Subject: Racing simulator cockpit with three-axis motion

Hello,

We fit out sim-racing centres and driver-training rooms, and add our own screens, computers and software. We need a racing cockpit that moves in heave, pitch and roll. We expect to take 300 a year.

Everything that moves weighs up to 300 kg, including a driver of up to 120 kg. We want at least 90 mm of heave in all, 4° of pitch and 7° of roll each way, 0.2 m/s, and jolts of 0.4 g upward. Drivers pull down on the wheel with 300 N and brake with 1,000 N. The seat must slide at least 200 mm.

The rig must pass through a 900 mm door in one piece and move within 2.0 by 1.0 m of floor. It stands indoors on finished floors that we may not drill or mark. Without screens and computer it should weigh under 100 kg.

It runs from a 16 A socket, 110 or 220 V, with at most 1,200 W for the drives, and takes its commands over USB or Ethernet. The emergency stop follows EN ISO 13850 and must work without software. After a stop or a power cut the driver must come down no faster than 0.2 m/s. Our technicians change worn seals and guides on site with hand tools.

You buy in our standard controls and seat:
- Wheel set: four M6 threads underneath, 80 by 90 mm.
- Pedal set: four M6 threads underneath, 300 by 300 mm.
- Bucket seat: 512 mm across its sides, two M8 threads in each, 294 mm apart lengthwise, the front one 32 mm higher.

We aim to pay 5,000 euros a rig without these three, and up to 15,000 euros once for tooling. We understand that you have a general metalworking shop with machining, sheet work, welding and coating, and regular suppliers of castings, forgings, profiles, mouldings, rubber and electronics.

Regards,
Purchasing

## Design

## What has to be lifted

At 0.4 g the 300 kg needs 300 × 9.81 × 1.4 = 4,120 N. The driver sits toward the rear, so I assume 70 % of the weight there. With two rear supports, each carries 1,030 N parked and 1,442 N in a jolt. At 0.2 m/s the lift takes 0.82 kW, so screw, motors and drives together must reach 69 % to stay within 1,200 W; to be measured.

## Four legs at the corners

| Choice | Alternative | Why it loses | Taken |
|---|---|---|---|
| Supports | Three legs, one in front | A 120 kg driver stepping on the side beam 200 mm ahead of the middle stands 200 mm outside the triangle: 24 kg·m, against 80 × 0.175 = 14 kg·m from the rig. It tips. | Four legs |
| Lift | Motor with a 50 mm crank | 1,442 N × 0.05 m = 72 N·m, a 57:1 gearbox on each motor; four of them work against the price | Ball screw in line with the motor |
| Screw lead | 10 mm | 718 N at rated torque, under the 1,030 N average in a jolt | 5 mm |
| Frame | Welded steel tube, 80 × 40 × 3 | 19 kg for 3.5 m, and no slots | Bolted aluminium beams, 9 kg |
| Power loss | A brake on each motor | Four brakes, and the driver stays up | Motors brake into a resistor |

The legs stand 700 mm apart across and 1,280 mm along. With 100 mm of stroke that gives atan(100/700) = 8.1° of roll and atan(100/1,280) = 4.5° of pitch each way. The 700 mm also lets the rig through the door.

## Inside a leg

A 60 mm, 400 W servo turns a 16 × 5 ball screw through a jaw coupling. At 90 % efficiency, 1.27 N·m gives 0.9 × 2π × 1.27 / 0.005 = 1,436 N, and the 3.8 N·m peak gives 4,298 N. A rear leg passes the rated force by a hair, for the length of a jolt. At 3,000 rpm the rod moves 250 mm/s.

Two angular contact bearings push up against a shoulder in their block, so the thrust bypasses the motor. Four M5 screws hold the block down through the coupling housing, at 361 N each.

The 35 mm rod runs in a lined bush below and on an acetal sleeve above. Fully out, their middles are only 56 mm apart, and the foot's ball is 198 mm below the middle of the bush. A side load of 321 N (next section) bends the rod with 64 N·m: 26 MPa at its threaded end. Two acetal keys in barrel grooves stop it turning, at 0.4 MPa under rated torque. A rubber stop waits 3 mm beyond each end of the stroke.

## Feet that give

The legs lean with the frame, so at full roll the feet spread by 7.1 mm. Fixed feet would scrape the floor or bend the rods. Each rod therefore ends in a 20 mm ball in an acetal shoe, which slides 7 mm any way inside a cup on a rubber pad. A rubber ring centres it with about 50 N/mm (to be tested). Two feet share the spread: 3.5 × 50 = 175 N, plus 146 N from the tilted weight on a rear leg. Friction under the shoe comes on top: an assumed 0.2 adds 206 N and brings the rod to 42 MPa, against over 300 MPa for C45.

## Frame and cockpit

The beams are 86 × 45 mm. Counting only their 2 mm outer walls, less the slot mouths, half of the 4,120 N at the middle of a 1,280 mm span gives 659 N·m, or about 65 MPa, against a yield of 170 MPa. Steel brackets join them at 45° and hold the legs. Each bracket's upper screws meet drilled holes, which set the frame square without a jig.

Two tube hoops carry the wheel. Its 300 N pulls each front foot screw with about 200 N, and would bend the rear hoop alone with 99 N·m a leg, or 51 MPa. Braking with 1,000 N, 331 mm above the tray's slot screws, loads each of the four with about 590 N. At a friction of 0.15 that takes 3.9 kN of preload, about 6 N·m on each M8.

## Power, stop and cables

A floor box holds a 48 V, 1,200 W supply, four drive boards and a controller. The 33,000 µF capacitor gives 4.6 J within 3 V for short excesses.

The stop button's closed contact carries the current of both contactor coils. When they drop out, 0.47 Ω lies across the bus and the motors brake into it. I estimate 0.1 m/s of sinking.

A power and an encoder cable run down each leg's inner face, and all but the front right leg's pass through clips under the beams. They leave at the front right, with slack for the stroke, and end in keyed round plugs.

## How the pieces are made at 300 rigs a year

| Pieces | Material | Process and what it asks |
|---|---|---|
| Barrel, coupling housing, beams, heat sink | Aluminium 6063-T6 | Extruded, sawn, milled; constant section |
| Bearing block, piston, nose cap, rod tip, cup | Aluminium 6061-T6 | Turned; round, few milled features |
| Retainer, spacer | Steel 11SMnPb30 | Turned |
| Rod | Steel C45 | Tube, threaded, ground, chromed |
| Sleeve, keys, tip bush, shoe | Acetal | Turned or milled |
| Bumpers, foot pads, centring rings | NBR | Die cut; flat |
| Thermal pads | Silicone | Die cut; flat |
| Brackets, plates, seat and pedal carriers | Steel S355 | Laser cut, bent, some welded |
| Hoops, rungs, bracket nuts | Steel S235 | Tube bent, coped and welded; nuts sawn |
| Control box | Aluminium 5052-H32 | Laser cut, bent |
| Circuit boards | FR4 | Reflowed |

The tooling limit leaves no room for casting dies and injection moulds: profile dies are the main outlay, and sheet parts need none. Bought parts include motors, screws, bearings, bushes, wipers, couplings, runners, supplies, contactors and plugs, besides the seat and controls.

## Assembly and service

Each leg is built on its screw: piston, rod, bearing block, barrel, nose cap, housing, motor. Nuts go into the beams before the brackets close the corners. Then come tray, hoops and seat. Each leg is lowered into its bracket and screwed from below; tip and foot follow.

The 48 mm tip can't pass the sole's 39 mm hole, so it screws into the rod. For a new wiper or bush, a technician supports the rig, pulls off the foot, unscrews the tip and the four sole screws, lifts out the leg and draws off the nose cap. Bush and wiper are pressed in, so he needs a spare cap with both fitted. The sleeve can't pass the nut's flange: it must be split, or the threadlocked rod and the nut come off too.

## Check against the brief

| Target | Verdict |
|---|---|
| Heave 90 mm, pitch 4°, roll 7° | Met: 100 mm, 4.5°, 8.1°; they share one stroke |
| 0.2 m/s | Met: 0.25 m/s |
| 300 kg at 0.4 g | Met on force: 1,442 N against 4,298 N peak; motor heating and the life of screw and bearings to be tested |
| Wheel 300 N, brake 1,000 N | Screws hold by calculation; stiffness to be tested |
| Seat travel 200 mm | Met: 220 mm |
| Your wheel, pedals, seat | Met: holes 80 × 90 and 300 × 300 mm; seat 512 mm wide, holes 294 mm apart, front 32 mm higher |
| 900 mm door | Met: 700 + 104 = 804 mm over the cups |
| 2.0 × 1.0 m floor | Met: about 1.80 × 0.91 m over full pitch and full roll, seat back; the control box stands apart |
| No drilling or marks | Stands on rubber pads; black NBR can stain vinyl, so they need a non-staining grade; marking to be tested |
| Under 100 kg | Likely met: 80 kg was the budget, but the parts add up to roughly 90 kg; to be weighed, with thinner sheet if over |
| 1,200 W, 16 A | Drives held to 1,200 W; about 15.8 A at 110 V is tight, to be tested; above 16 A the drives' limit must drop |
| USB or Ethernet | Met: both |
| Stop without software | Met by the coil circuit; EN ISO 13850 to be assessed. The button stands on the floor, over 1 m from the driver's shoulder, and needs a holder within reach |
| Lowering under 0.2 m/s | To be tested |
| Service with hand tools | Wiper and bush with a spare cap, the sleeve once it is split; to be tested |
| 5,000 euros, 15,000 euros tooling | Not costed; direct screws, sheet steel and no brakes serve it |

Trade-offs I accept:
- Without brakes the rig can't hold its height unpowered.
- The encoder knows only one turn, so each start draws the legs on to their upper stops.
- Four legs serve three motions, so the controller must keep the two diagonals' sums equal.
- The guides are close together at full stroke, which loads the sleeve with about 1,140 N before friction in the foot, or about 1 MPa. Its wear stays open; if tests show too much, the sleeve must grow.
- The rods have wipers but no bellows.

design.py (build123d, millimetres) builds the pieces and their assembly, and ends with product, the parts list, where each made piece names the folder of its shop programs. Its other words: bodies: what moves as one, the first standing still; joins: how the copies of a body hold; joints: a tree, each at 0 in the pose drawn; stops: copies that meet at the end of a range; loops: pins that close a linkage; couples: gears, screws, belts and cables; cables: drawn only; order: each copy with the way it comes from, and how far; show: about six seconds of the product at work; beside: lies by the product; carries: the load of its use; yearly: how many are made in a year; spec: the ratings, loads, sizes and flows of such a product; drives: what moves each axis; tools: tool points with their payload. Part 1 of 4:

FILE: design.py
"""Four-post motion system (heave, pitch, roll) under a racing cockpit. +x is the driver's right, +y is forward."""
import functools
import math
from bisect import bisect
from itertools import accumulate

from build123d import *


ON_BASE = (Align.CENTER, Align.CENTER, Align.MIN)
UNDER = (Align.CENTER, Align.CENTER, Align.MAX)
CLEAR = {3: 3.4, 4: 4.5, 5: 5.5, 6: 6.6, 8: 9}
PITCHES = {3: 0.5, 4: 0.7, 5: 0.8, 6: 1, 8: 1.25}

# ---- Layout. The rig's origin lies between the legs, level with the barrels' lower ends.
TRACK, WHEELBASE, STROKE = 700, 1280, 100
RIDE_HEIGHT, PITCH, ROLL = 149, -0.6, -6
CORNERS = {"rear left": (-1, -1, 225), "rear right": (1, -1, 315), "front right": (1, 1, 45), "front left": (-1, 1, 135)}

# ---- Leg. Its x points away from the frame.
LEG_W, LEG_R = 60, 4
BOLT_PITCH = 49.5  # square of the 70 mm bolt circle of a 60 mm servo flange
BARREL_L, BORE = 228, 50
NIP = 0.1  # the flanges of nose cap and bearing block stand so far out of their seats, so that the screws clamp them
BARREL_TOP = NIP + BARREL_L
HOUSING_Z = BARREL_TOP + NIP
BREATHER_D, BREATHER_Z = 4, 205  # lets the rod's 96 cm3 of air in and out, and a grease needle reach screw and keyways
FLUTE_AT, FLUTE_W, FLUTE_DEPTH = 18.25, 3.5, 3
KEYWAY_W, KEYWAY_TO = 8.2, 27.5  # two, opposite each other
SEAT_D = 56  # the flanges of nose cap and bearing block
BARREL_TAP = 16
HOUSING_H, HOUSING_BORE, PILOT_D, PILOT_H = 70, 40, 50, 3
NOTCH_W, NOTCH_FROM, NOTCH_TO, NOTCH_R = 13, 10, 53, 3.2  # round corners
MOTOR_Z = HOUSING_Z + HOUSING_H
MOTOR_FLANGE, MOTOR_L, ENCODER_L, SCALLOP = 8, 81, 29, 11
SHAFT_D, SHAFT_L, SHAFT_KEY = 14, 30, 5
PLUG_Z, PLUG_Y, PLUG_SIZE, PLUG_NOSE = MOTOR_Z + 72, 9.5, (13, 17, 22), 10
HUB_D, HUB_L, SPIDER_L = 30, 12, 12
BEARING_D, BEARING_OD, BEARING_W = 12, 28, 8  # 7001, on a k5 journal in an H7 seat
BEARING_PROUD = 0.3  # the retainer bears on the outer ring, not on the block
BLOCK_H, BLOCK_FLANGE, SHOULDER_D = 20 - BEARING_PROUD, 5, 23
BLOCK_Z = BARREL_TOP + BLOCK_FLANGE - BLOCK_H
BEARING_Z, BEARING_SEAT = BLOCK_Z - BEARING_PROUD, 2 * BEARING_W - BEARING_PROUD
RETAINER_D, RETAINER_BORE, RETAINER_T, RETAINER_PCD = 49.4, 21, 5, 38  # it backs the whole upper bumper
SPACER_D, SPACER_L, LOCKNUT_L = 17, 5, 8
SCREW_D, LEAD, DRIVE_END_D, TIP_Z = 16, 5, 10, 13
NUT_D, NUT_L, NUT_FLANGE_D, NUT_FLATS, NUT_FLANGE_T, NUT_PCD = 28, 42, 48, 40, 10, 38  # SFU1605, DIN 69051
PISTON_Z, PISTON_H, PISTON_D, LAND_H, SLEEVE_SEAT = 151, 38, 49, 16, 46  # drawn in
KEY_W, KEY_L, KEY_Z, KEY_FLOOR, KEY_H, KEY_PLAY = 8, 32, 17.5, 20.5, 6.6, 0.06  # two greased keys: 118 mm2 of flank, 0.4 MPa at rated torque
SLEEVE_NOTCH = (8.2, 18)  # room for a key
ROD_D, ROD_PLAY, ROD_BORE, ROD_L = 35, 0.07, 27, 189  # chromed, it is 34.96 across and runs with 0.06 of play in the pressed bush
ROD_FLATS, ROD_FLATS_L = 32, 10  # for a spanner, at the end that stays inside the barrel
ROD_THREAD, ROD_PITCH, SPIGOT_L, RELIEF = 28, 1, 31, 2.5
TIP_BUSH_D, TIP_BUSH_L = 26.5, 10
TIP_RECESS_D, TIP_RECESS = 18, 8  # takes the screw's end when the upper bumper gives
NOSE_H, NOSE_FLANGE, WIPER_D, WIPER_H, BUSH_D, BUSH_L = 43, 3, 45, 7, 39, 30
PRESS, BUSH_BORE = 0.05, 35.05  # bush and wiper are sold so much over their seats; pressing closes the bush by 0.03
UPPER_BUMPER, LOWER_BUMPER = (NUT_FLANGE_D, 22, 6), (48, 37, 5)  # outside, bore, thickness; each stands 3 beyond the stroke
BUMPER_NOTCH = 10  # round the heads of the nut's screws
BALL_R, COVE_R = 10, 2.5
CONE_FROM, CONE_TO, CONE_D = 11, 38, (48, 42)
PIN_HOLE, PIN_DEPTH, PIN_SPAN = 5, 8, 34  # in the tip's underside, for a face spanner
BALL_DROP = ROD_L + CONE_TO - PISTON_Z

# ---- Foot. The legs lean with the frame, so the balls spread by 7.1 across at full roll and 3.9 along at full pitch; two feet share each
PAD_D, PAD_T, CUP_D, CUP_H, CUP_FLARE = 94, 3, (104, 84), 30, 70
RECESS_D, RECESS_Z, LIP_D, CUP_FLOOR = 76, 19, 68, 3
SHOE_D, SHOE_FLANGE, SHOE_BOSS, SHOE_H, SOCKET_Z, GREASE_HOLE = 48, 5, 30, 20, 13, 8
O_RING, O_RING_GROOVE = (19, 2), (0.7, 3.3)  # squeezed 12 % above the middle of the ball, it keeps the grease in and the foot on its leg until a hand pulls it off
SHOE_TRAVEL, SHOE_PLAY = 7, 0.3  # any way from the middle; under the ring
CENTRING_D, CENTRING_T = 72, 8  # 60 Shore A, about 50 N for each mm that the shoe leaves the middle
CENTRING_Z = CUP_FLOOR + SHOE_FLANGE + SHOE_PLAY
BALL_Z = PAD_T + CUP_FLOOR + SOCKET_Z

# ---- Frame
FRAME_X, FRAME_Y = TRACK / 2 - 8, WHEELBASE / 2 - 8
BEAM_W, BEAM_H, BEAM_Z, BEAM_R, BEAM_WALL = 45, 86, 22, 5, 2
BEAM_TOP, RAIL_X = BEAM_Z + BEAM_H, FRAME_X - BEAM_W / 2
END_L, SIDE_L = 2 * (FRAME_X - BEAM_W - 2), 2 * (FRAME_Y - BEAM_W - 2)
SLOT_W, SLOT_LIP, SLOT_ROOM, SLOT_DEPTH = 8.2, 3, 17, 13.6  # slot 8, for M8 slot nuts
OUTER_SLOT, HIDDEN_SLOT, INNER_SLOT, HIDDEN_DEPTH = 24, 67, 50, 12.6
SLOT_NUT, SPRING_BALL = (20, 16, 8), 5  # the ball presses on the slot's floor and keeps the nut where it is put
BRACKET_NUT_FROM, BRACKET_NUT_L, KEEPER_PITCH = -10, 30, 12  # in the hidden slot a countersunk screw under the bracket's flange keeps each nut at its hole
STRIP_L, STRIP_BARB = 1040, 0.4
PLATE_T, PLATE_REACH, PLATE_CUT, PLATE_SCREW = 4, 92, 52, 72
CHEEK_T, CHEEK_GAP, SOLE_T, SOLE_BACK, SOLE_FRONT, SOLE_HOLE = 5, 31, 5, 35, 31.5, 39
SOLE_LEDGE = 5  # outside each cheek, for a fillet weld of 3.5 throat; nothing is welded inside, where the barrel stands
TAB_L, TAB_H, TAB_PLAY = 28, 3, 0.3  # a tab locates each cheek in the sole, and is plug welded flush from below
FLANGE_L, FLANGE_SCREW = 43, 25
CHEEK_NECK, CHEEK_THROAT, CHEEK_TOE, TOE_R = 25, 12, 5, 4  # the wide throat ends short of the bend, and a toe below it carries the weld to the sole's end
CHEEK_BEND = CHEEK_GAP + (TRACK / 2 - FRAME_X) * math.sqrt(2)
CORNER_TO_SCREW = FLANGE_SCREW + CHEEK_GAP * math.sqrt(2)
CLIP_SIZE, CLIPS_SIDE, CLIPS_FRONT = (32, 24, 17), (-370, 0, 400), (-110, 150)

# ---- Cockpit
SHEET, THICK_SHEET = 3, 5
BEAM_INSIDE, INNER_SLOT_Z = FRAME_X - BEAM_W, BEAM_Z + INNER_SLOT
RISER_Y, RISER_L, RISER_TOP, RISER_IN, RISER_SCREWS, RISER_BEND = -395, 290, 164, 218, 220, 8
RISER_HEEL, RISER_PITCH = 35, 120  # below its screws, and between them
RUNNER_X, RUNNER_Y, RUNNER_L, RUNNER_W, RUNNER_H, SEAT_TRAVEL = 238, -446, 410, 36, 26, 220
MOUNT_X, MOUNT_Z, MOUNT_SCREWS = 256, RISER_TOP + RUNNER_H, (-620, -305)
MOUNT_OUTLINE = [(-648, 190), (-648, 200), (-672, 300), (-668, 356), (-645, 356), (-598, 320), (-425, 324), (-362, 362), (-340, 356), (-336, 290), (-273, 200), (-273, 190)]
MOUNT_REAR, MOUNT_FRONT, MOUNT_STEP = (-652, 288), (-358, 320), 17
MOUNT_HOLES = [(y, z + k * MOUNT_STEP) for (y, z), count in ((MOUNT_REAR, 4), (MOUNT_FRONT, 2)) for k in range(count)]
SEAT_BOLTS = [(MOUNT_REAR[0], MOUNT_REAR[1] + MOUNT_STEP), (MOUNT_FRONT[0], MOUNT_FRONT[1] + MOUNT_STEP)]
HOOP_D, HOOP_R, HOOP_LEAN = 38, 80, 26
HOOP_WALL = 2  # thick enough to be welded to the 5 mm foot
HOOP_Y, HOOP_GAP, HOOP_Z = 283, 137, BEAM_TOP + THICK_SHEET
HOOP_KNEE, HOOP_TOP = (308, 490), (180, 662)
HOOP_FOOT_Y, HOOP_FOOT_L, HOOP_SCREW_Y = 300, 380, 470
HOOP_NUT_Y, WELD_NUT, KEY_HOLE = (125, HOOP_Y), (14, 6.5), 7  # the hoops lean over these two, so their screws stand in the slot and are driven up through the beam
WELD_NUT_HOLE, WELD_NUT_PILOT = 10.5, (10.4, 8, 0.9)  # DIN 929 M8: the nut's pilot stands in this hole
WASHER = (16, 8.4, 1.6)
RUNG_D, RUNG_WALL, RUNG_Z, UPPER_RUNG_Z = 19, 1.5, (158, 239, 320, 401), 540
SADDLE_W, SADDLE_FRONT, SADDLE_KNEE, SADDLE_LIP, SADDLE_ANGLE = 220, 175, -8, 55, 40
SADDLE_Z = HOOP_TOP[1] - HOOP_D / 2
DECK_W, DECK_TOP, DECK_FROM, DECK_TO, DECK_SKIRT = 170, 733, -190, -16, 47
DECK_BOLTS, BASE_SCREWS, DECK_HOLES = [(-92, 701), (-42, 701)], (80, 90), (70, 16)
TRAY_X, TRAY_Y, TRAY_L, TRAY_TOP, TRAY_SKIRT, TRAY_BOLTS, TRAY_BOLT_Z = 215, 382, 380, 205, 42, 310, 180
PEDAL_SCREWS, PEDAL_X, PEDAL_Y = (300, 300), (-128, 2, 156), 392
WHEEL_AT, WHEEL_TILT = (0, -380, 850), 12

# Seat rows, head to knees: spine y and z, half width, rim y and z, fullness, flare, padding
SEAT_ROWS = [(-982, 1064, 84, -950, 1069, 2.6, 0.1, 16), (-994, 1046, 116, -934, 1053, 2.8, 0.1, 34), (-989, 1003, 136, -908, 1008, 2.6, 0.15, 42),
             (-971, 945, 170, -885, 942, 2.4, 0.2, 44), (-953, 885, 232, -842, 884, 2.3, 0.25, 44), (-940, 832, 282, -758, 842, 2.4, 0.2, 44),
             (-922, 765, 290, -738, 768, 2.4, 0.2, 44), (-900, 692, 268, -748, 694, 2.5, 0.25, 44), (-878, 618, 240, -728, 638, 2.7, 0.2, 44),
             (-846, 530, 238, -680, 582, 2.9, 0.2, 44), (-806, 430, 244, -636, 531, 3.2, 0.15, 44), (-774, 330, 250, -600, 497, 3.6, 0.12, 44),
             (-738, 252, 253, -570, 480, 4, 0.1, 44), (-672, 219, 254, -536, 473, 4.2, 0.08, 44), (-560, 226, 254, -474, 471, 4.2, 0.08, 46),
             (-430, 256, 254, -388, 473, 4.2, 0.08, 46), (-318, 292, 254, -288, 472, 4.2, 0.08, 44), (-246, 310, 252, -226, 442, 4.2, 0.08, 40),
             (-214, 324, 246, -204, 380, 4.2, 0.08, 22)]
SEAT_BAND, SHOULDER_BAND, SHELL_SUNK, SHELL_T = 32, 48, 3, 5
SEAT_HOLLOW = 0.42  # the padding is so much thinner under back and hips than in the bolsters
HOOD = [(-290, 850), (-215, 862), (-150, 896), (-80, 944), (0, 960), (80, 944), (150, 896), (215, 862), (290, 850)]
GUIDE, GUIDE_HOLE, GUIDE_L = (124, 54), (98, 32), 56
GUIDE_SPOTS = [(4.15, 0.39, -24, 8), (12.95, 0.79, 12, 10)]  # row, share of the half section, turn, how far it stands out

# ---- Control box. Its origin is the middle of the floor inside
BOX_AT, BOX_L, BOX_W, BOX_H, BOX_T, LID_T, BOX_LIP, BOX_FOOT = (133, 1200), 480, 420, 69, 1.5, 1.5, 16, 8
BOX_RETURN, LID_SCREWS, LID_SCREW_Z, BOX_FEET = 20, 453, (45, 10), (430, 370)  # the end walls turn in behind the lid and close the corners
DRIVE_X, DRIVE_Y, DRIVE_SIZE, BOARD_T = 150, (-166, -90, -14, 62), (130, 70), 1.6
SINK_X, SINK_L, SINK_W, SINK_H, SINK_BASE, SINK_LEG, SINK_FINS, SINK_FIN, SINK_PAD = 20, 40, 66, 19.5, 4, 8, 6, 2, 1
DRIVE_SCREW_X, DRIVE_SCREW_Y, DRIVE_POST_X, DRIVE_Z = 32, 29, -60, SINK_H + SINK_PAD
SOCKET_HEIGHT, SOCKET_OFFSET, MOTOR_SOCKET, SIGNAL_SOCKET, STOP_SOCKET_Y = 48, 17, 21, 16, 157
# Air comes in under the drives and through the lid's back, 7900 mm2 in all. The supply blows its own loss out through the left wall;
# two fans beside it draw 12 l/s past the drives and the brake resistor, whose 175 W warm it by 12 K
VENT_W, VENT_PITCH = 4, 6.5
DRIVE_VENTS, LID_VENTS, SUPPLY_VENTS = (10, 22, 19), (32, 36, 40), (17, 48, 33)  # slots in a row, their length, the height of their middle
LID_VENT_X = 110
CONTROL_AT, CONTROL_SIZE, CONTROL_SCREWS, CONTROL_Z = (182, 155), (110, 90), (100, 80), 8.5  # turned half round, so that its ports face the right wall
PORTS = [(177, 15, 15, 13), (137, 17, 18, 16)]  # USB B and RJ45 windows: y, z, width, height
INLET_AT, INLET_HOLE, SWITCH_AT, SWITCH_HOLE = (-52, 36), (32.5, 24.8), (-12, 36), (22, 27.5)  # IEC 60320 C20
INLET_RECESS, MAINS_PLUG_L = (29, 21, -19), 60
SELECTOR_AT, SELECTOR_HOLE = (25, 36), (20.4, 14.4)
INLET_DEPTH, SWITCH_DEPTH, SELECTOR_DEPTH = 22, 30, 15  # each has 35 or more free behind it for its receptacles
FANS_AT, FAN_W, FAN_T, FAN_SCREWS, FAN_VENTS = [(105, 35), (170, 35)], 60, 25, 50, (20, 40, 50, 55, 56, 55, 50, 40, 20)
SUPPLY_AT, SUPPLY_SIZE, SUPPLY_SCREWS = (-115, -140), (241, 124, 65), (150, 80)
SUPPLY_LEDGE, SUPPLY_PITCH = 24, 24
EARTH_AT, BOND_AT, LID_EARTH_AT, BOND_LUGS = (-196, -60), (-135, -4), (-150, 84), 5
BARE_SPOT, TOOTH_T, LUG_T, EARTH_NUT_T = 14, 0.5, 0.8, 3.2  # the coat is masked off round each stud, and the toothed washer lies on the bare sheet
FOUR_POSTS = [(i, j) for i in (-1, 1) for j in (-1, 1)]
FIVE_POSTS, TWO_POSTS = [*FOUR_POSTS, (0, 0)], [(-1, 0), (1, 0)]
UNITS = {"Mains filter": ((-135, -40), (50, 44, 30), 62, FIVE_POSTS), "Logic supply": ((-135, 35), (78, 51, 28), 90, FIVE_POSTS),
         "Contactor": ((32, -50), (50, 44, 50), 62, FIVE_POSTS), "Bypass contactor": ((35, 0), (30, 30, 40), 42, FOUR_POSTS),
         "Precharge resistor": ((35, 42), (28, 28, 15), 40, TWO_POSTS), "Brake resistor": ((-85, 138), (215, 60, 30), 227, FOUR_POSTS),
         "Lowering resistor": ((45, -182), (28, 28, 15), 40, TWO_POSTS), "Terminal block": ((50, -125), (30, 56, 20), 42, FOUR_POSTS),
         "Bus capacitor": ((-42, 30), (51, 105, 52), 63, TWO_POSTS)}
EAR_T, POST_H, CAN_POSTS = 2, 4, 22

# ---- Stop station and what stands by
STOP_AT, STOP_W, STOP_H, STOP_LID, STOP_WALL, STOP_GLAND = (402, -52), 72, 62, 18, 3, (-18, 18)
STOP_HOLE, MUSHROOM_D, MUSHROOM_TRAVEL = 22, 40, 4
STAND_AT, STAND_TURN, STAND_HALF, STAND_TUBE, STAND_Z = (-2, 597), -14, 491, 38, 42  # 30 clear of the rig at any heave, pitch and roll
STAND_BAR, STAND_FEET, STAND_CROSS, UPRIGHT_Y, UPRIGHT_KNEE, UPRIGHT_SEAM = (-400, 240), (-378, -50), 212, -222, 550, 490
BRACE_Y, BRACE_Z = -53, 288
SCREENS_AT, SCREENS_TURN, SCREEN_W, SCREEN_H, SCREEN_Z, SCREEN_R, SCREEN_T, SCREEN_FOLD = (17, 380), 6.6, 712, 450, 957, 1000, 16, 42
SCREEN_KEYS = (8, 4.4)  # degrees from the middle to the first of five keys, and on to the last
CARRIER_BACK, CARRIER_Z = 125, (1105, 1288)
COMPUTER_AT, COMPUTER_TURN, COMPUTER_SIZE, COMPUTER_CORNER = (705, 440), 10, (370, 300, 572), 78


# ---- Sketches that several pieces share
def half_section(*points):
    """A turned piece's section in XZ from (r, z) corners; (r, z, radius) is reached by an arc."""
    with BuildSketch(Plane.XZ) as sketch:
        with BuildLine():
            for a, b in zip(points, points[1:] + points[:1]):
                RadiusArc(a[:2], b[:2], b[2]) if len(b) > 2 else Line(a[:2], b)
        make_face()
    return sketch.sketch


def folded_section(points, t, plane, radius=None):
    """A sheet's section: points follow one face, and the metal lies to their left. Bends have one thickness of inside radius, if none is given."""
    radius = radius or t
    face = [Vector(p) for p in points]
    ways = [(b - a).normalized() for a, b in zip(face, face[1:])]
    lefts = [Vector(-w.Y, w.X) for w in ways]
    back = [p + (a + b) * (t / (1 + a.dot(b))) for p, a, b in zip(face, lefts[:1] + lefts, lefts + lefts[-1:])]
    with BuildSketch(plane) as sketch:
        with BuildLine():
            Polyline(face + back[::-1], close=True)
        make_face()
        for k, (a, b) in enumerate(zip(ways, ways[1:]), 1):
            inner, outer = (back[k], face[k]) if a.cross(b).Z > 0 else (face[k], back[k])
            fillet(sketch.vertices().sort_by_distance(inner)[0], radius)
            fillet(sketch.vertices().sort_by_distance(outer)[0], radius + t)
    return sketch.sketch


def outline(points, plane, radius=0, sharp=()):
    """A polygon whose corners are rounded, but for those numbered in sharp."""
    with BuildSketch(plane) as sketch:
        with BuildLine():
            Polyline(points, close=True)
        make_face()
        if radius:
            fillet([sketch.vertices().sort_by_distance(Vector(p))[0] for k, p in enumerate(points) if k not in sharp], radius)
    return sketch.sketch


def bar(a, b, d):
    """A round bar from a to b."""
    a, b = Vector(a), Vector(b)
    return Solid.make_cylinder(d / 2, (b - a).length, Plane(a, z_dir=b - a))


def grid(x, y):
    return [(i * x / 2, j * y / 2) for i in (-1, 1) for j in (-1, 1)]


def circle_of(d, count=4, start=45):
    return [(d / 2 * math.cos(a), d / 2 * math.sin(a)) for a in (math.radians(start + 360 * k / count) for k in range(count))]


def ring(outside, bore, height):
    with BuildPart() as part:
        with BuildSketch():
            Circle(outside / 2)
            Circle(bore / 2, mode=Mode.SUBTRACT)
        extrude(amount=height)
    return part.part


def tapped_hole(d, depth):
    """The room of a blind tapped hole below z = 0: thread, three pitches of tap drill, and the drill's point."""
    core, end = (d - PITCHES[d]) / 2, depth + 3 * PITCHES[d]
    with BuildPart() as part:
        revolve(half_section((0, 0), (d / 2, 0), (d / 2, -depth), (core, -depth), (core, -end), (0, -end - 0.36 * core)), Axis.Z)
    return part.part


# ---- Leg: made pieces
BOLTS = grid(BOLT_PITCH, BOLT_PITCH)
BOLT_CORE = 4.2


def barrel_section(bore=BORE):
    with BuildSketch() as sketch:
        RectangleRounded(LEG_W, LEG_W, LEG_R)
        for turn in (0, 90):
            with Locations(Rot(0, 0, turn)), GridLocations(LEG_W, 2 * FLUTE_AT, 2, 2):
                RectangleRounded(2 * FLUTE_DEPTH, FLUTE_W, 1, mode=Mode.SUBTRACT)
        Circle(bore / 2, mode=Mode.SUBTRACT)
        RectangleRounded(2 * KEYWAY_TO, KEYWAY_W, 0.5, mode=Mode.SUBTRACT)
        with Locations(BOLTS):
            Circle(BOLT_CORE / 2, mode=Mode.SUBTRACT)
    return sketch.sketch


def make_barrel():
    with BuildPart() as part:
        extrude(barrel_section(), BARREL_L)
        Cylinder(SEAT_D / 2, NOSE_FLANGE - NIP, align=ON_BASE, mode=Mode.SUBTRACT)
        with Locations(Plane.YZ), Locations((0, BREATHER_Z)):
            Cylinder(BREATHER_D / 2, LEG_W, align=UNDER, mode=Mode.SUBTRACT)
        with Locations((0, 0, BARREL_L)):
            Cone(BORE / 2, BORE / 2 + 0.5, 0.5, align=UNDER, mode=Mode.SUBTRACT)
        with Locations(BOLTS):
            Cylinder(3, BARREL_TAP, align=ON_BASE, mode=Mode.SUBTRACT)
            Cylinder(2.5, BARREL_TAP + 3, align=ON_BASE, mode=Mode.SUBTRACT)
            with Locations((0, 0, BARREL_L)):
                Cylinder(2.5, BARREL_TAP, align=UNDER, mode=Mode.SUBTRACT)
    return part.part


def housing_section():
    with BuildSketch() as sketch:
        RectangleRounded(LEG_W, LEG_W, LEG_R)
        Circle(HOUSING_BORE / 2, mode=Mode.SUBTRACT)
    return sketch.sketch


def make_coupling_housing():
    with BuildPart() as part:
        extrude(housing_section(), HOUSING_H)
        with BuildSketch(Plane.YZ.offset(LEG_W / 2), Plane.YZ.offset(-LEG_W / 2)):
            with Locations((0, (NOTCH_FROM + NOTCH_TO) / 2)), GridLocations(LEG_W, 0, 2, 1):
                RectangleRounded(2 * NOTCH_W, NOTCH_TO - NOTCH_FROM, NOTCH_R)
        extrude(amount=NOTCH_W, both=True, mode=Mode.SUBTRACT)
        Cylinder(SEAT_D / 2, BLOCK_FLANGE - NIP, align=ON_BASE, mode=Mode.SUBTRACT)
        Cone(SEAT_D / 2 + 0.4, SEAT_D / 2, 0.4, align=ON_BASE, mode=Mode.SUBTRACT)
        with Locations(BOLTS):
            Cylinder(CLEAR[5] / 2, NOTCH_FROM + 1, align=ON_BASE, mode=Mode.SUBTRACT)
        with Locations((0, 0, HOUSING_H)):
            Cylinder(PILOT_D / 2, PILOT_H + 1, align=UNDER, mode=Mode.SUBTRACT)
            Cone(PILOT_D / 2, PILOT_D / 2 + 0.4, 0.4, align=UNDER, mode=Mode.SUBTRACT)
            with Locations(BOLTS):  # the motor's threads also let the key through to the screws below
                Cylinder(2.5, HOUSING_H - NOTCH_TO + 1, align=UNDER, mode=Mode.SUBTRACT)
    return part.part


SPIGOT_R, FLANGE_R = BORE / 2 - 0.02, SEAT_D / 2 - 0.03
BLOCK_OUTSIDE = [(SPIGOT_R - 0.5, 0), (SPIGOT_R, 0.5), (SPIGOT_R, BLOCK_H - BLOCK_FLANGE), (FLANGE_R, BLOCK_H - BLOCK_FLANGE), (FLANGE_R, BLOCK_H - 0.5), (FLANGE_R - 0.5, BLOCK_H)]
BLOCK_INSIDE = [(BEARING_OD / 2 + 0.5, 0), (BEARING_OD / 2, 0.5), (BEARING_OD / 2, BEARING_SEAT), (SHOULDER_D / 2, BEARING_SEAT), (SHOULDER_D / 2, BLOCK_H)]
RETAINER_SCREWS, RETAINER_TAP = circle_of(RETAINER_PCD, start=0), 10


def make_bearing_block():
    with BuildPart() as part:
        revolve(half_section(*BLOCK_OUTSIDE, *BLOCK_INSIDE[::-1]), Axis.Z)
        with Locations(RETAINER_SCREWS), Locations(Rot(180, 0, 0)):
            add(tapped_hole(4, RETAINER_TAP), mode=Mode.SUBTRACT)
    return part.part


def make_bearing_retainer():
    with BuildPart() as part:
        add(ring(RETAINER_D, RETAINER_BORE, RETAINER_T))
        with Locations(RETAINER_SCREWS), Locations(Rot(180, 0, 0)):
            CounterSinkHole(CLEAR[4] / 2, 4.5, RETAINER_T, 90)
    return part.part


SPACER_BORE = BEARING_D + 0.1


def make_bearing_spacer():
    return ring(SPACER_D, SPACER_BORE, SPACER_L)


def spigot(z, way):
    """The thread that goes into the rod, from its shoulder at z."""
    r = ROD_THREAD / 2
    return [(r - 0.8, z), (r - 0.8, z + way * RELIEF), (r, z + way * RELIEF), (r, z + way * (SPIGOT_L - 1)), (r - 1, z + way * SPIGOT_L)]


PISTON_OUTSIDE = [*spigot(0, -1)[::-1], (PISTON_D / 2 - 0.5, 0), (PISTON_D / 2, 0.5), (PISTON_D / 2, LAND_H), (SLEEVE_SEAT / 2, LAND_H), (SLEEVE_SEAT / 2, PISTON_H - 0.4), (SLEEVE_SEAT / 2 - 0.4, PISTON_H)]
NUT_SEAT = PISTON_H - (NUT_L - NUT_FLANGE_T) - 1
PISTON_INSIDE = [(SCREW_D / 2 + 1, -SPIGOT_L), (SCREW_D / 2 + 1, NUT_SEAT), (NUT_D / 2, NUT_SEAT), (NUT_D / 2, PISTON_H - 0.5), (NUT_D / 2 + 0.5, PISTON_H)]
NUT_SCREWS, NUT_TAP = circle_of(NUT_PCD), 13


def make_piston():
    with BuildPart() as part:
        revolve(half_section(*PISTON_OUTSIDE, *PISTON_INSIDE[::-1]), Axis.Z)
        with Locations((0, 0, PISTON_H)), Locations(NUT_SCREWS):
            add(tapped_hole(5, NUT_TAP), mode=Mode.SUBTRACT)
        for side in (1, -1):
            with BuildSketch(Plane.YZ.offset(side * KEY_FLOOR)):
                with Locations((0, KEY_Z)):
                    SlotOverall(KEY_L, KEY_W, rotation=90)
            extrude(amount=side * KEY_H, mode=Mode.SUBTRACT)
    return part.part


SLEEVE_R, SLEEVE_L = BORE / 2 - 0.1, PISTON_H - LAND_H - 0.2  # the acetal grows by 0.13 across when it is 30 K warmer
SLEEVE_OUTSIDE = [(SLEEVE_R - 0.4, 0), (SLEEVE_R, 0.4), (SLEEVE_R, SLEEVE_L - 0.4), (SLEEVE_R - 0.4, SLEEVE_L)]
SLEEVE_BORE = SLEEVE_SEAT + 0.06


def make_wear_sleeve():
    with BuildPart() as part:
        revolve(half_section(*SLEEVE_OUTSIDE, (SLEEVE_BORE / 2, SLEEVE_L), (SLEEVE_BORE / 2, 0)), Axis.Z)
        Box(LEG_W, *SLEEVE_NOTCH, align=ON_BASE, mode=Mode.SUBTRACT)
    return part.part


def make_guide_key():
    with BuildPart() as part:
        with BuildSketch():
            SlotOverall(KEY_L - KEY_PLAY, KEY_W - KEY_PLAY)
        extrude(amount=KEY_H)
    return part.part


TIP_BUSH_OUTSIDE = [(TIP_BUSH_D / 2 - 1, 0), (TIP_BUSH_D / 2, 1), (TIP_BUSH_D / 2, TIP_BUSH_L - 1), (TIP_BUSH_D / 2 - 1, TIP_BUSH_L)]
TIP_BUSH_BORE = DRIVE_END_D + 0.2


def make_tip_bush():
    with BuildPart() as part:
        revolve(half_section(*TIP_BUSH_OUTSIDE, (TIP_BUSH_BORE / 2, TIP_BUSH_L), (TIP_BUSH_BORE / 2, 0)), Axis.Z)
    return part.part


ROD_TAP, ROD_CHAMFER = SPIGOT_L + 3, 1


def make_rod():
    with BuildPart() as part:
        add(ring(ROD_D - ROD_PLAY, ROD_BORE, ROD_L))
        chamfer(part.edges().filter_by(GeomType.CIRCLE).group_by(SortBy.RADIUS)[-1], ROD_CHAMFER)
        with Locations((0, 0, 0), (0, 0, ROD_L - ROD_TAP)):
            Cylinder(ROD_THREAD / 2, ROD_TAP, align=ON_BASE, mode=Mode.SUBTRACT)
        with Locations((0, 0, ROD_L)), GridLocations(0, ROD_FLATS + ROD_D, 1, 2):
            Box(ROD_D, ROD_D, ROD_FLATS_L, align=UNDER, mode=Mode.SUBTRACT)
    return part.part


NOSE_R = BORE / 2 - 0.03  # the bush swells it by 0.01
NOSE_OUTSIDE = [(FLANGE_R - 0.4, 0), (FLANGE_R, 0.4), (FLANGE_R, NOSE_FLANGE), (NOSE_R, NOSE_FLANGE), (NOSE_R, NOSE_H - 1), (NOSE_R - 1, NOSE_H)]
NOSE_INSIDE = [(WIPER_D / 2 + 0.5, 0), (WIPER_D / 2, 0.5), (WIPER_D / 2, WIPER_H), (BUSH_D / 2 + 0.5, WIPER_H), (BUSH_D / 2, WIPER_H + 0.5),
               (BUSH_D / 2, WIPER_H + BUSH_L), (ROD_D / 2 + 0.5, WIPER_H + BUSH_L), (ROD_D / 2 + 0.5, NOSE_H)]


def make_nose_cap():
    with BuildPart() as part:
        revolve(half_section(*NOSE_OUTSIDE, *NOSE_INSIDE[::-1]), Axis.Z)
    return part.part


def make_upper_bumper():
    """It covers the nut's flange. The parked rig presses it with 1.1 MPa; at the motor's peak it gives 2 mm, and the screw heads stay clear."""
    outside, bore, thickness = UPPER_BUMPER
    with BuildPart() as part:
        with BuildSketch():
            Circle(outside / 2)
            Rectangle(outside, NUT_FLATS, mode=Mode.INTERSECT)
            with PolarLocations(outside / 2, len(NUT_SCREWS), 45):
                SlotCenterToCenter(outside - NUT_PCD, BUMPER_NOTCH, mode=Mode.SUBTRACT)
            Circle(bore / 2, mode=Mode.SUBTRACT)
        extrude(amount=thickness)
    return part.part


def make_lower_bumper():
    return ring(*LOWER_BUMPER)


COVE_Z = CONE_FROM - COVE_R
COVE_AT = math.sqrt((BALL_R + COVE_R) ** 2 - COVE_Z ** 2)
BALL_END = (COVE_AT * BALL_R / (BALL_R + COVE_R), COVE_Z * BALL_R / (BALL_R + COVE_R))
TIP_CONE = [(CONE_D[0] / 2 - 1, CONE_FROM), (CONE_D[0] / 2, CONE_FROM + 1), (CONE_D[1] / 2, CONE_TO - 0.5), (CONE_D[1] / 2 - 0.5, CONE_TO)]
PIN_HOLES = circle_of(PIN_SPAN, 2, 0)


def make_rod_tip():
    """Its origin is the centre of the ball."""
    with BuildPart() as part:
        revolve(half_section((0, -BALL_R), (*BALL_END, -BALL_R), (COVE_AT, CONE_FROM, COVE_R), *TIP_CONE, *spigot(CONE_TO, 1), (0, CONE_TO + SPIGOT_L)), Axis.Z)
        with Locations((0, 0, CONE_TO + SPIGOT_L)):
            Cylinder(TIP_RECESS_D / 2, TIP_RECESS, align=UNDER, mode=Mode.SUBTRACT)
        with Locations((0, 0, CONE_FROM)), Locations(PIN_HOLES):
            Cylinder(PIN_HOLE / 2, PIN_DEPTH, align=ON_BASE, mode=Mode.SUBTRACT)
    return part.part


# ---- Foot
CUP_OUTSIDE = [(CUP_D[0] / 2, 0), (CUP_D[0] / 2, 2), (CUP_D[1] / 2, CUP_H - 1, CUP_FLARE), (CUP_D[1] / 2 - 1, CUP_H)]
POCKET_D = SHOE_D + 2 * SHOE_TRAVEL
CUP_MOUTH = [(RECESS_D / 2 + 1, CUP_H), (RECESS_D / 2, CUP_H - 1), (RECESS_D / 2, RECESS_Z), (LIP_D / 2 + 1, RECESS_Z), (LIP_D / 2, RECESS_Z - 1)]
CUP_GROOVE = [(LIP_D / 2, CENTRING_Z + CENTRING_T), (CENTRING_D / 2, CENTRING_Z + CENTRING_T), (CENTRING_D / 2, CENTRING_Z)]
CUP_POCKET = [(POCKET_D / 2 + 0.5, CENTRING_Z), (POCKET_D / 2, CENTRING_Z - 0.5), (POCKET_D / 2, CUP_FLOOR), (0, CUP_FLOOR)]


def make_foot_cup():
    with BuildPart() as part:
        revolve(half_section((0, 0), *CUP_OUTSIDE, *CUP_MOUTH, *CUP_GROOVE, *CUP_POCKET), Axis.Z)
    return part.part


SOCKET_R = BALL_R + 0.05
SHOE_OUTSIDE = [(SHOE_D / 2 - 0.5, 0), (SHOE_D / 2, 0.5), (SHOE_D / 2, SHOE_FLANGE - 0.5), (SHOE_D / 2 - 0.5, SHOE_FLANGE), (SHOE_BOSS / 2, SHOE_FLANGE), (SHOE_BOSS / 2, SHOE_H - 1), (SHOE_BOSS / 2 - 1, SHOE_H)]
SHOE_MOUTH = [(SOCKET_R + 1, SHOE_H), (SOCKET_R, SHOE_H - 1)]
GROOVE_R, (GROOVE_FROM, GROOVE_TO) = O_RING[0] / 2 + O_RING[1], (SOCKET_Z + z for z in O_RING_GROOVE)
SHOE_GROOVE = [(SOCKET_R, GROOVE_TO), (GROOVE_R, GROOVE_TO), (GROOVE_R, GROOVE_FROM), (SOCKET_R, GROOVE_FROM)]
SHOE_SOCKET = [(SOCKET_R, SOCKET_Z), (GREASE_HOLE / 2, SOCKET_Z - math.sqrt(SOCKET_R ** 2 - GREASE_HOLE ** 2 / 4), SOCKET_R), (GREASE_HOLE / 2, 0)]


def make_shoe():
    """The ball stands in its socket, and it slides on the cup's floor."""
    with BuildPart() as part:
        revolve(half_section(*SHOE_OUTSIDE, *SHOE_MOUTH, *SHOE_GROOVE, *SHOE_SOCKET), Axis.Z)
    return part.part


def make_centring_ring():
    """It springs under the cup's lip, brings the shoe back to the middle, keeps it in the cup and shuts grit out."""
    return ring(CENTRING_D, SHOE_BOSS, CENTRING_T)


def make_socket_ring():
    bore, cord = O_RING
    with BuildPart() as part:
        Torus((bore + cord) / 2, cord / 2)
    return part.part


def make_foot_pad():
    with BuildPart() as part:
        Cylinder(PAD_D / 2, PAD_T, align=ON_BASE)
    return part.part


# ---- Corner bracket: two cheeks welded on a sole. The weight presses their edges on to it; the welds take the foot's side load
def flange_plane(side):
    """The face of a cheek's flange that lies on the beam: origin at the bend, x along the flange, z toward the screw heads."""
    return Plane((-CHEEK_BEND, side * CHEEK_GAP, 0), x_dir=(-1, side, 0), z_dir=(1, side, 0))


def cheek():
    end = (-CHEEK_BEND - FLANGE_L / math.sqrt(2), CHEEK_GAP + FLANGE_L / math.sqrt(2))
    waist, flange = BEAM_Z + (OUTER_SLOT + HIDDEN_SLOT) / 2, flange_plane(1)
    with BuildPart() as part:
        extrude(folded_section([end, (-CHEEK_BEND, CHEEK_GAP), (24, CHEEK_GAP)], CHEEK_T, Plane.XY), BEAM_TOP, dir=(0, 0, 1))
        side = [(24, 0), (24, 40), (2, BEAM_TOP), (-90, BEAM_TOP), (-90, BEAM_Z), (-CHEEK_NECK, BEAM_Z), (-CHEEK_NECK, CHEEK_TOE), (-SOLE_BACK, CHEEK_TOE), (-SOLE_BACK, 0)]
        with BuildSketch(Plane.XZ):
            add(outline(side, Plane.XY, 10, sharp=(0, 3, 4, 5, 6, 7, 8)))
        extrude(amount=100, both=True, mode=Mode.INTERSECT)
        for z, radius in ((BEAM_Z, CHEEK_THROAT), (CHEEK_TOE, TOE_R)):
            fillet(part.edges().filter_by(Axis.Y).sort_by_distance((-CHEEK_NECK, CHEEK_GAP, z))[0], radius)
        with Locations((0, CHEEK_GAP + CHEEK_T / 2)):
            Box(TAB_L, CHEEK_T, TAB_H, align=UNDER)
        with BuildSketch(flange):
            with Locations([(FLANGE_SCREW, BEAM_Z + z) for z in (OUTER_SLOT, HIDDEN_SLOT)]):
                Circle(CLEAR[8] / 2)
            with Locations((FLANGE_L + 3, waist)):
                Circle(13)
            with Locations((FLANGE_L, BEAM_Z), (FLANGE_L, BEAM_TOP)):
                Rectangle(10, 10, rotation=45)
        extrude(amount=CHEEK_T + 1, both=True, mode=Mode.SUBTRACT)
    return part.part


def make_left_cheek():
    return cheek()


def make_right_cheek():
    with BuildPart() as part:
        add(mirror(cheek(), Plane.XZ, mode=Mode.PRIVATE))
    return part.part


def make_sole():
    with BuildPart() as part:
        with BuildSketch():
            with Locations(((SOLE_FRONT - SOLE_BACK) / 2, 0)):
                RectangleRounded(SOLE_FRONT + SOLE_BACK, 2 * (CHEEK_GAP + CHEEK_T + SOLE_LEDGE), 3)
            Circle(SOLE_HOLE / 2, mode=Mode.SUBTRACT)
            with Locations(BOLTS):
                Circle(CLEAR[6] / 2, mode=Mode.SUBTRACT)
            with GridLocations(0, 2 * CHEEK_GAP + CHEEK_T, 1, 2):
                Rectangle(TAB_L + TAB_PLAY, CHEEK_T + TAB_PLAY, mode=Mode.SUBTRACT)
        extrude(amount=SOLE_T)
    return part.part


def make_bracket_nut():
    """z = 0 is the beam's face, and x runs from the bracket's screw away from the beam's end."""
    with BuildPart() as part:
        with BuildSketch(Plane.YZ.offset(BRACKET_NUT_FROM)):
            with Locations((0, -SLOT_LIP - SLOT_NUT[2] / 2)):
                RectangleRounded(*SLOT_NUT[1:], 0.5)
        extrude(amount=BRACKET_NUT_L)
        Hole(8 / 2)
        with Locations((KEEPER_PITCH, 0)):
            Hole(3 / 2)
    return part.part


# ---- Frame
def beam_section():
    """x is 0 at the outer face and falls inward; y rises from the underside."""
    mouths = [Pos(0, OUTER_SLOT) * Rot(0, 0, 90), Pos(-BEAM_W, INNER_SLOT) * Rot(0, 0, -90), Pos(-BEAM_W / 2, 0), Pos(-BEAM_W / 2, BEAM_H) * Rot(0, 0, 180)]
    rooms = [*mouths, Pos(0, HIDDEN_SLOT) * Rot(0, 0, 90)]
    from_face = (Align.CENTER, Align.MIN)
    with BuildSketch() as sketch:
        with Locations((-BEAM_W / 2, BEAM_H / 2)):
            RectangleRounded(BEAM_W, BEAM_H, BEAM_R)
            RectangleRounded(BEAM_W - 2 * BEAM_WALL, BEAM_H - 2 * BEAM_WALL, BEAM_R - BEAM_WALL, mode=Mode.SUBTRACT)
        with Locations(rooms):
            Rectangle(SLOT_ROOM + 2 * BEAM_WALL, SLOT_DEPTH + BEAM_WALL, align=from_face)
        with Locations((-BEAM_W / 2, (INNER_SLOT + HIDDEN_SLOT) / 2)):  # a web backs the inner slot
            Rectangle(BEAM_W - 2 * SLOT_DEPTH, BEAM_WALL)
        for room in rooms:
            with Locations(room * Pos(0, SLOT_LIP)):
                RectangleRounded(SLOT_ROOM, (SLOT_DEPTH if room in mouths else HIDDEN_DEPTH) - SLOT_LIP, 0.8, align=from_face, mode=Mode.SUBTRACT)
        with Locations(mouths):
            Rectangle(SLOT_W, SLOT_LIP + 1, align=from_face, mode=Mode.SUBTRACT)
    return sketch.sketch


def beam(length, screws, key_holes=()):
    """Along y, with the outer face toward +x."""
    with BuildPart() as part:
        extrude(Plane.XZ * beam_section(), length / 2, both=True)
        with Locations(Plane.YZ), Locations((0, HIDDEN_SLOT)):
            with GridLocations(2 * screws, 0, 2, 1):
                Hole(CLEAR[8] / 2, SLOT_LIP + 1)
            with GridLocations(2 * (screws - KEEPER_PITCH), 0, 2, 1):
                CounterSinkHole(CLEAR[3] / 2, KEEPER_SINK / 2, SLOT_LIP + 1, 90)
        for y in key_holes:
            with Locations((-BEAM_W / 2, y)):
                Hole(KEY_HOLE / 2)
    return part.part


KEEPER_SINK, KEY_HOLES = 6.72, [k * y for y in HOOP_NUT_Y for k in (1, -1)]  # the side beams are alike, so each has the key holes of both
SIDE_SCREW, END_SCREW = FRAME_Y - CORNER_TO_SCREW, FRAME_X - CORNER_TO_SCREW


def make_side_beam():
    return beam(SIDE_L, SIDE_SCREW, KEY_HOLES)


def make_end_beam():
    return beam(END_L, END_SCREW)


PLATE_HOLES = [(-PLATE_SCREW, -BEAM_W / 2), (-BEAM_W / 2, -PLATE_SCREW)]


def make_corner_plate():
    """Its origin is the frame's outer corner."""
    with BuildPart() as part:
        corners = [(-PLATE_CUT, -1), (-PLATE_REACH, -1), (-PLATE_REACH, -BEAM_W), (-BEAM_W, -PLATE_REACH), (-1, -PLATE_REACH), (-1, -PLATE_CUT)]
        extrude(outline(corners, Plane.XY, 4), PLATE_T, dir=(0, 0, 1))
        with Locations(PLATE_HOLES):
            Hole(CLEAR[8] / 2)
    return part.part


# ---- Seat carriers, drawn for the right side at their places across the rig
RISER_ROW, RISER_SLOT_ROW = (-RISER_SCREWS / 2, RISER_SCREWS / 2), (-RISER_PITCH, 0, RISER_PITCH)


def make_seat_riser():
    with BuildPart() as part:
        outside = [(BEAM_INSIDE, INNER_SLOT_Z - RISER_HEEL), (BEAM_INSIDE, RISER_TOP), (RISER_IN, RISER_TOP)]
        extrude(folded_section(outside, THICK_SHEET, Plane.XZ, RISER_BEND), RISER_L / 2, both=True)
        with Locations([(RUNNER_X, y) for y in RISER_ROW]):
            Cylinder(CLEAR[8] / 2, RISER_TOP, align=ON_BASE, mode=Mode.SUBTRACT)
        with Locations(Plane.YZ), Locations([(y, INNER_SLOT_Z) for y in RISER_SLOT_ROW]):
            Cylinder(CLEAR[8] / 2, FRAME_X, align=ON_BASE, mode=Mode.SUBTRACT)
    return part.part


def seat_mount():
    with BuildPart() as part:
        under = [(RUNNER_X - RUNNER_W / 2, MOUNT_Z), (MOUNT_X + SHEET, MOUNT_Z), (MOUNT_X + SHEET, 400)]
        extrude(folded_section(under, SHEET, Plane.XZ), 700, dir=(0, -1, 0))
        extrude(outline(MOUNT_OUTLINE, Plane.YZ, 10, sharp=(0, 1, 10, 11)), 300, dir=(1, 0, 0), mode=Mode.INTERSECT)
        with Locations(Plane.YZ.offset(MOUNT_X)):
            with Locations(MOUNT_HOLES):
                Cylinder(CLEAR[8] / 2, 4 * SHEET, mode=Mode.SUBTRACT)
        with Locations([(RUNNER_X, y, MOUNT_Z) for y in MOUNT_SCREWS]):
            Cylinder(CLEAR[8] / 2, 4 * SHEET, mode=Mode.SUBTRACT)
    return part.part


def make_right_seat_mount():
    return seat_mount()


def make_left_seat_mount():
    with BuildPart() as part:
        add(mirror(seat_mount(), Plane.YZ, mode=Mode.PRIVATE))
    return part.part


# ---- Wheel hoops. A hoop's origin lies between its feet; it leans back over the driver's knees
LEAN = math.radians(HOOP_LEAN)
HOOP_CORNERS = [Vector(x, -(z - HOOP_Z) * math.tan(LEAN), z - HOOP_Z) for x, z in ((RAIL_X, HOOP_Z), HOOP_KNEE, HOOP_TOP)]
HOOP_LEG, HOOP_SHOULDER = [(b - a).normalized() for a, b in zip(HOOP_CORNERS, HOOP_CORNERS[1:])]
HOOP_STUB = 12  # the legs are bent so much too long, and then mitred to stand flat
HOOP_PATH = [HOOP_CORNERS[0] - HOOP_LEG * HOOP_STUB, *HOOP_CORNERS[1:]]
HOOP_PATH += [Vector(-p.X, p.Y, p.Z) for p in HOOP_PATH[::-1]]


def make_hoop():
    with BuildPart() as part:
        with BuildLine() as path:
            FilletPolyline(HOOP_PATH, radius=HOOP_R)
        with BuildSketch(Plane(HOOP_PATH[0], z_dir=HOOP_LEG)):
            Circle(HOOP_D / 2)
            Circle(HOOP_D / 2 - HOOP_WALL, mode=Mode.SUBTRACT)
        sweep(path=path.wire())
        split(bisect_by=Plane.XY)
    return part.part


def cope_slant(way):
    """How far from square a hoop's tube that runs this way meets a rung."""
    return math.degrees(math.asin(-way.Y))


def rung(way):
    """Along y, coped at both ends for tubes that lean back from z."""
    with BuildPart() as part:
        with BuildSketch(Plane.XZ):
            Circle(RUNG_D / 2)
            Circle(RUNG_D / 2 - RUNG_WALL, mode=Mode.SUBTRACT)
        extrude(amount=HOOP_GAP / 2, both=True)
        with GridLocations(0, HOOP_GAP, 1, 2):
            Cylinder(HOOP_D / 2 + 0.1, 100, rotation=(cope_slant(way), 0, 0), mode=Mode.SUBTRACT)
    return part.part


def make_rung():
    return rung(HOOP_LEG)


def make_upper_rung():
    return rung(HOOP_SHOULDER)


def rung_place(corner, way, z, side):
    at = corner + way * ((z - HOOP_Z - corner.Z) / way.Z)
    return Pos(side * at.X, HOOP_Y + HOOP_GAP / 2 + at.Y, z) * Rot(0, side * math.degrees(math.atan2(way.X, way.Z)), 0)


def make_hoop_foot():
    with BuildPart() as part:
        with BuildSketch():
            RectangleRounded(BEAM_W + 2, HOOP_FOOT_L, 8)
            with Locations([(0, y - HOOP_FOOT_Y) for y in HOOP_NUT_Y]):
                Circle(WELD_NUT_HOLE / 2, mode=Mode.SUBTRACT)
            with Locations((0, HOOP_SCREW_Y - HOOP_FOOT_Y)):
                Circle(CLEAR[8] / 2, mode=Mode.SUBTRACT)
        extrude(amount=THICK_SHEET)
    return part.part


def on_lip(length):
    """(y, z) on the upper face of the saddle's lip."""
    return SADDLE_KNEE - length * math.cos(math.radians(SADDLE_ANGLE)), SADDLE_Z + length * math.sin(math.radians(SADDLE_ANGLE))


def make_deck_saddle():
    with BuildPart() as part:
        extrude(folded_section([(SADDLE_FRONT, SADDLE_Z), (SADDLE_KNEE, SADDLE_Z), on_lip(SADDLE_LIP)], SHEET, Plane.YZ), SADDLE_W / 2, both=True)
    return part.part


def make_deck_ear():
    """It stands on the saddle's lip and is coped round the rear hoop, which takes the wheel's overhang."""
    with BuildPart() as part:
        (rear, level), (front, _) = DECK_BOLTS
        y, z = HOOP_Y + HOOP_CORNERS[2].Y, HOOP_TOP[1]
        corners = [(y - 14, z), (y - 14, SADDLE_Z), (SADDLE_KNEE + 3, SADDLE_Z), on_lip(3), on_lip(SADDLE_LIP),
                   (rear - 15, level - 13), (rear - 15, level + 15), (front + 18, level + 15), (y + 8, z + 24), (y + 8, z)]
        extrude(outline(corners, Plane.YZ, 8, sharp=(0, 1, 2, 3, 4, 8, 9)), SHEET, dir=(1, 0, 0))
        with Locations(Plane.YZ):
            with Locations((y, z)):
                Hole(HOOP_D / 2 + 0.1)
            with Locations(DECK_BOLTS):
                Hole(CLEAR[8] / 2)
    return part.part

def pan(width, top, skirt, open_end, shut_end):
    """A plate with both side edges and one end folded down."""
    way = 1 if shut_end > open_end else -1
    sides = [(width / 2, top - skirt), (width / 2, top), (-width / 2, top), (-width / 2, top - skirt)]
    end = [(shut_end, top - skirt), (shut_end, top), (open_end, top)][::way]
    with BuildPart() as part:
        extrude(Pos(0, open_end) * folded_section(sides, SHEET, Plane.XZ), abs(shut_end - open_end) - 2 * SHEET, dir=(0, way, 0))
        extrude(folded_section(end, SHEET, Plane.YZ), width / 2 - 2 * SHEET, both=True)
    return part.part


DECK_Y = (DECK_FROM + DECK_TO) / 2


def make_wheel_plate():
    with BuildPart() as part:
        add(pan(DECK_W, DECK_TOP, DECK_SKIRT, DECK_FROM, DECK_TO))
        low = DECK_TOP - DECK_SKIRT
        extrude(outline([(DECK_FROM, DECK_TOP - 18), (DECK_FROM + 45, DECK_TOP - 18), (DECK_FROM + 75, low), (DECK_FROM, low)], Plane.YZ), DECK_W, both=True, mode=Mode.SUBTRACT)
        with Locations(Plane.YZ), Locations(DECK_BOLTS):
            Cylinder(CLEAR[8] / 2, 2 * DECK_W, mode=Mode.SUBTRACT)
        with BuildSketch(Plane.XY.offset(DECK_TOP)):
            with Locations((0, DECK_Y)), Locations(grid(*BASE_SCREWS)):
                Circle(CLEAR[6] / 2)
        extrude(amount=-SHEET, mode=Mode.SUBTRACT)
        with BuildSketch(Plane.XZ.offset(-DECK_TO)):
            with Locations((0, DECK_TOP - DECK_SKIRT / 2)), GridLocations(DECK_HOLES[0], 0, 2, 1):
                Circle(DECK_HOLES[1] / 2)
        extrude(amount=SHEET, mode=Mode.SUBTRACT)
    return part.part


# ---- Pedal tray
TRAY_ROW = (-TRAY_BOLTS / 2, TRAY_BOLTS / 2)


def make_tray_cheek():
    with BuildPart() as part:
        face = [(BEAM_INSIDE, INNER_SLOT_Z - 15), (BEAM_INSIDE, BEAM_TOP - 4), (TRAY_X + SHEET, BEAM_TOP - 4), (TRAY_X + SHEET, TRAY_TOP - 7)]
        extrude(folded_section(face, SHEET, Plane.XZ), TRAY_L / 2, both=True)
        with Locations(Plane.YZ), Locations([(y, z) for y in TRAY_ROW for z in (INNER_SLOT_Z, TRAY_BOLT_Z, TRAY_BOLT_Z - 20, TRAY_BOLT_Z - 40)]):
            Cylinder(CLEAR[8] / 2, FRAME_X, align=ON_BASE, mode=Mode.SUBTRACT)
    return part.part


def make_pedal_plate():
    with BuildPart() as part:
        add(pan(2 * TRAY_X, TRAY_TOP, TRAY_SKIRT, TRAY_L / 2, -TRAY_L / 2))
        with Locations(Plane.YZ), Locations([(y, TRAY_BOLT_Z) for y in TRAY_ROW]):
            Cylinder(CLEAR[8] / 2, 2 * FRAME_X, mode=Mode.SUBTRACT)
        with BuildSketch(Plane.XY.offset(TRAY_TOP)):
            with Locations(grid(*PEDAL_SCREWS)):
                Circle(CLEAR[6] / 2)
            with GridLocations(125, 0, 2, 1):
                RectangleRounded(105, 280, 15)
        extrude(amount=-SHEET, mode=Mode.SUBTRACT)
    return part.part


# ---- Control box
WALL_X, LIP_Y = BOX_L / 2 - BOX_T, BOX_W / 2 - LID_T - BOX_T
SINK_HOLES = [(x, y) for x in (DRIVE_SCREW_X - SINK_X,) for y in (-DRIVE_SCREW_Y, DRIVE_SCREW_Y)]
SINK_FEET = [(-x, y) for x, y in SINK_HOLES]
SINK_TAP = 7


def shifted(at, points):
    return [(at[0] + x, at[1] + y) for x, y in points]


SINK_SCREW_SPOTS = [p for y in DRIVE_Y for p in shifted((DRIVE_X + SINK_X, y), SINK_FEET)]
DRIVE_POST_SPOTS = [(DRIVE_X + DRIVE_POST_X, y + k * DRIVE_SCREW_Y) for y in DRIVE_Y for k in (-1, 1)]
CONTROL_POST_SPOTS = shifted(CONTROL_AT, grid(*CONTROL_SCREWS))
SUPPLY_SPOTS = shifted(SUPPLY_AT, grid(*SUPPLY_SCREWS))
UNIT_SPOTS = [(x + k * span / 2, y) for (x, y), _, span, _ in UNITS.values() for k in (-1, 1)]
MOTOR_SOCKETS = [(y - SOCKET_OFFSET, SOCKET_HEIGHT) for y in DRIVE_Y]
SIGNAL_SOCKETS = [*((y + SOCKET_OFFSET, SOCKET_HEIGHT) for y in DRIVE_Y), (STOP_SOCKET_Y, SOCKET_HEIGHT)]
FAN_SPOTS = [p for at in FANS_AT for p in shifted(at, grid(FAN_SCREWS, FAN_SCREWS))]
LID_SPOTS = [(-LID_SCREWS / 2, LID_SCREW_Z[0]), (0, LID_SCREW_Z[1]), (LID_SCREWS / 2, LID_SCREW_Z[0])]
POST_D = 4.2  # the hole for an M3 clinch nut or standoff


def vents(middles, count, length, z):
    """Rows of upright slots."""
    with BuildSketch() as sketch:
        with Locations([(middle, z) for middle in middles]), GridLocations(VENT_PITCH, 0, count, 1):
            SlotOverall(length, VENT_W, rotation=90)
    return sketch.sketch


def make_box_base():
    flange_x = WALL_X - BOX_RETURN
    with BuildPart() as part:
        walls = [(WALL_X, BOX_H), (WALL_X, 0), (-WALL_X, 0), (-WALL_X, BOX_H)]
        lips = [(LIP_Y, BOX_LIP), (LIP_Y, 0), (-LIP_Y, 0), (-LIP_Y, BOX_LIP)]
        extrude(folded_section(walls, BOX_T, Plane.XZ), LIP_Y - BOX_T, both=True)
        extrude(folded_section(lips, BOX_T, Plane.YZ), flange_x - 0.5, both=True)
        for k in (1, -1):
            returns = [(k * flange_x, k * LIP_Y), (k * WALL_X, k * LIP_Y), (k * WALL_X, -k * LIP_Y), (k * flange_x, -k * LIP_Y)]
            extrude(folded_section(returns, BOX_T, Plane.XY.offset(BOX_T)), BOX_H - 2 * BOX_T, dir=(0, 0, 1))
        with BuildSketch():  # the floor runs on under the returns
            with GridLocations(WALL_X + flange_x - 0.5, 0, 2, 1):
                Rectangle(BOX_RETURN - 0.5 - 2 * BOX_T, 2 * LIP_Y + BOX_T)
        extrude(amount=-BOX_T)
        with BuildSketch():
            for spots, d in ((SINK_SCREW_SPOTS, CLEAR[3]), (DRIVE_POST_SPOTS + CONTROL_POST_SPOTS + UNIT_SPOTS, POST_D), (SUPPLY_SPOTS, CLEAR[4]), ([EARTH_AT, BOND_AT], 4)):
                with Locations(spots):
                    Circle(d / 2)
        extrude(amount=-BOX_T, mode=Mode.SUBTRACT)
        with BuildSketch(Plane.YZ.offset(WALL_X)):
            for spots, d in ((MOTOR_SOCKETS, MOTOR_SOCKET), (SIGNAL_SOCKETS, SIGNAL_SOCKET)):
                with Locations(spots):
                    Circle(d / 2 + 0.15)
            for y, z, *size in PORTS:
                with Locations((y, z)):
                    Rectangle(*size)
            add(vents(DRIVE_Y, *DRIVE_VENTS))
        extrude(amount=BOX_T, mode=Mode.SUBTRACT)
        with BuildSketch(Plane.YZ.offset(-WALL_X)):
            for at, size in ((INLET_AT, INLET_HOLE), (SWITCH_AT, SWITCH_HOLE), (SELECTOR_AT, SELECTOR_HOLE)):
                with Locations(at):
                    Rectangle(*size)
            with Locations(FAN_SPOTS):
                Circle(CLEAR[3] / 2)
            for k, length in enumerate(FAN_VENTS, -(len(FAN_VENTS) // 2)):
                with Locations([(y + VENT_PITCH * k, z) for y, z in FANS_AT]):
                    SlotOverall(length, VENT_W, rotation=90)
            add(vents([SUPPLY_AT[1]], *SUPPLY_VENTS))
        extrude(amount=-BOX_T, mode=Mode.SUBTRACT)
        with Locations(Plane.XZ), Locations(LID_SPOTS):
            Cylinder(POST_D / 2, BOX_W, mode=Mode.SUBTRACT)
    return part.part


def make_box_lid():
    with BuildPart() as part:
        y = BOX_W / 2 - LID_T
        extrude(folded_section([(-y, -BOX_T), (-y, BOX_H), (y, BOX_H), (y, -BOX_T)], LID_T, Plane.YZ), BOX_L / 2, both=True)
        with Locations(Plane.XZ), Locations(LID_SPOTS):
            Cylinder(CLEAR[3] / 2, BOX_W + 2, mode=Mode.SUBTRACT)
        with Locations(LID_EARTH_AT):
            Hole(2)
        extrude(Plane.XZ.offset(-y) * vents([LID_VENT_X], *LID_VENTS), LID_T, dir=(0, 1, 0), mode=Mode.SUBTRACT)
    return part.part


def sink_section():
    gap = (SINK_W - 2 * SINK_LEG - SINK_FINS * SINK_FIN) / (SINK_FINS + 1)
    with BuildSketch() as sketch:
        Rectangle(SINK_W, SINK_H, align=(Align.CENTER, Align.MIN))
        with GridLocations(gap + SINK_FIN, 0, SINK_FINS + 1, 1):
            RectangleRounded(gap, 2 * (SINK_H - SINK_BASE), 2, mode=Mode.SUBTRACT)
    return sketch.sketch


def make_heat_sink():
    with BuildPart() as part:
        extrude(Plane.YZ * sink_section(), SINK_L / 2, both=True)
        with Locations((0, 0, SINK_H)), Locations(SINK_HOLES):
            add(tapped_hole(3, SINK_TAP), mode=Mode.SUBTRACT)
        with Locations(SINK_FEET), Locations(Rot(180, 0, 0)):
            add(tapped_hole(3, SINK_TAP + 1), mode=Mode.SUBTRACT)
    return part.part


def plate(size, t, radius, *holes):
    with BuildPart() as part:
        with BuildSketch():
            RectangleRounded(*size, radius)
            for places, d in holes:
                with Locations(places):
                    Circle(d / 2, mode=Mode.SUBTRACT)
        extrude(amount=t)
    return part.part


DRIVE_HOLES = [(x, k * DRIVE_SCREW_Y) for x in (DRIVE_POST_X, DRIVE_SCREW_X) for k in (-1, 1)]
BOARD_HOLE, BOARD_R, PAD_SIZE = 3.2, 2, (SINK_L, SINK_W + 2)
# The boards' connectors, each in its board's own coordinates, and the holes for the pegs of the Mega-Fit and RJ45 sockets
DRIVE_PADS = {"bus": (59, 16), "motor": (56, -10), "encoder": (-60, 14), "link in": (-60, -2), "link out": (-60, -17)}
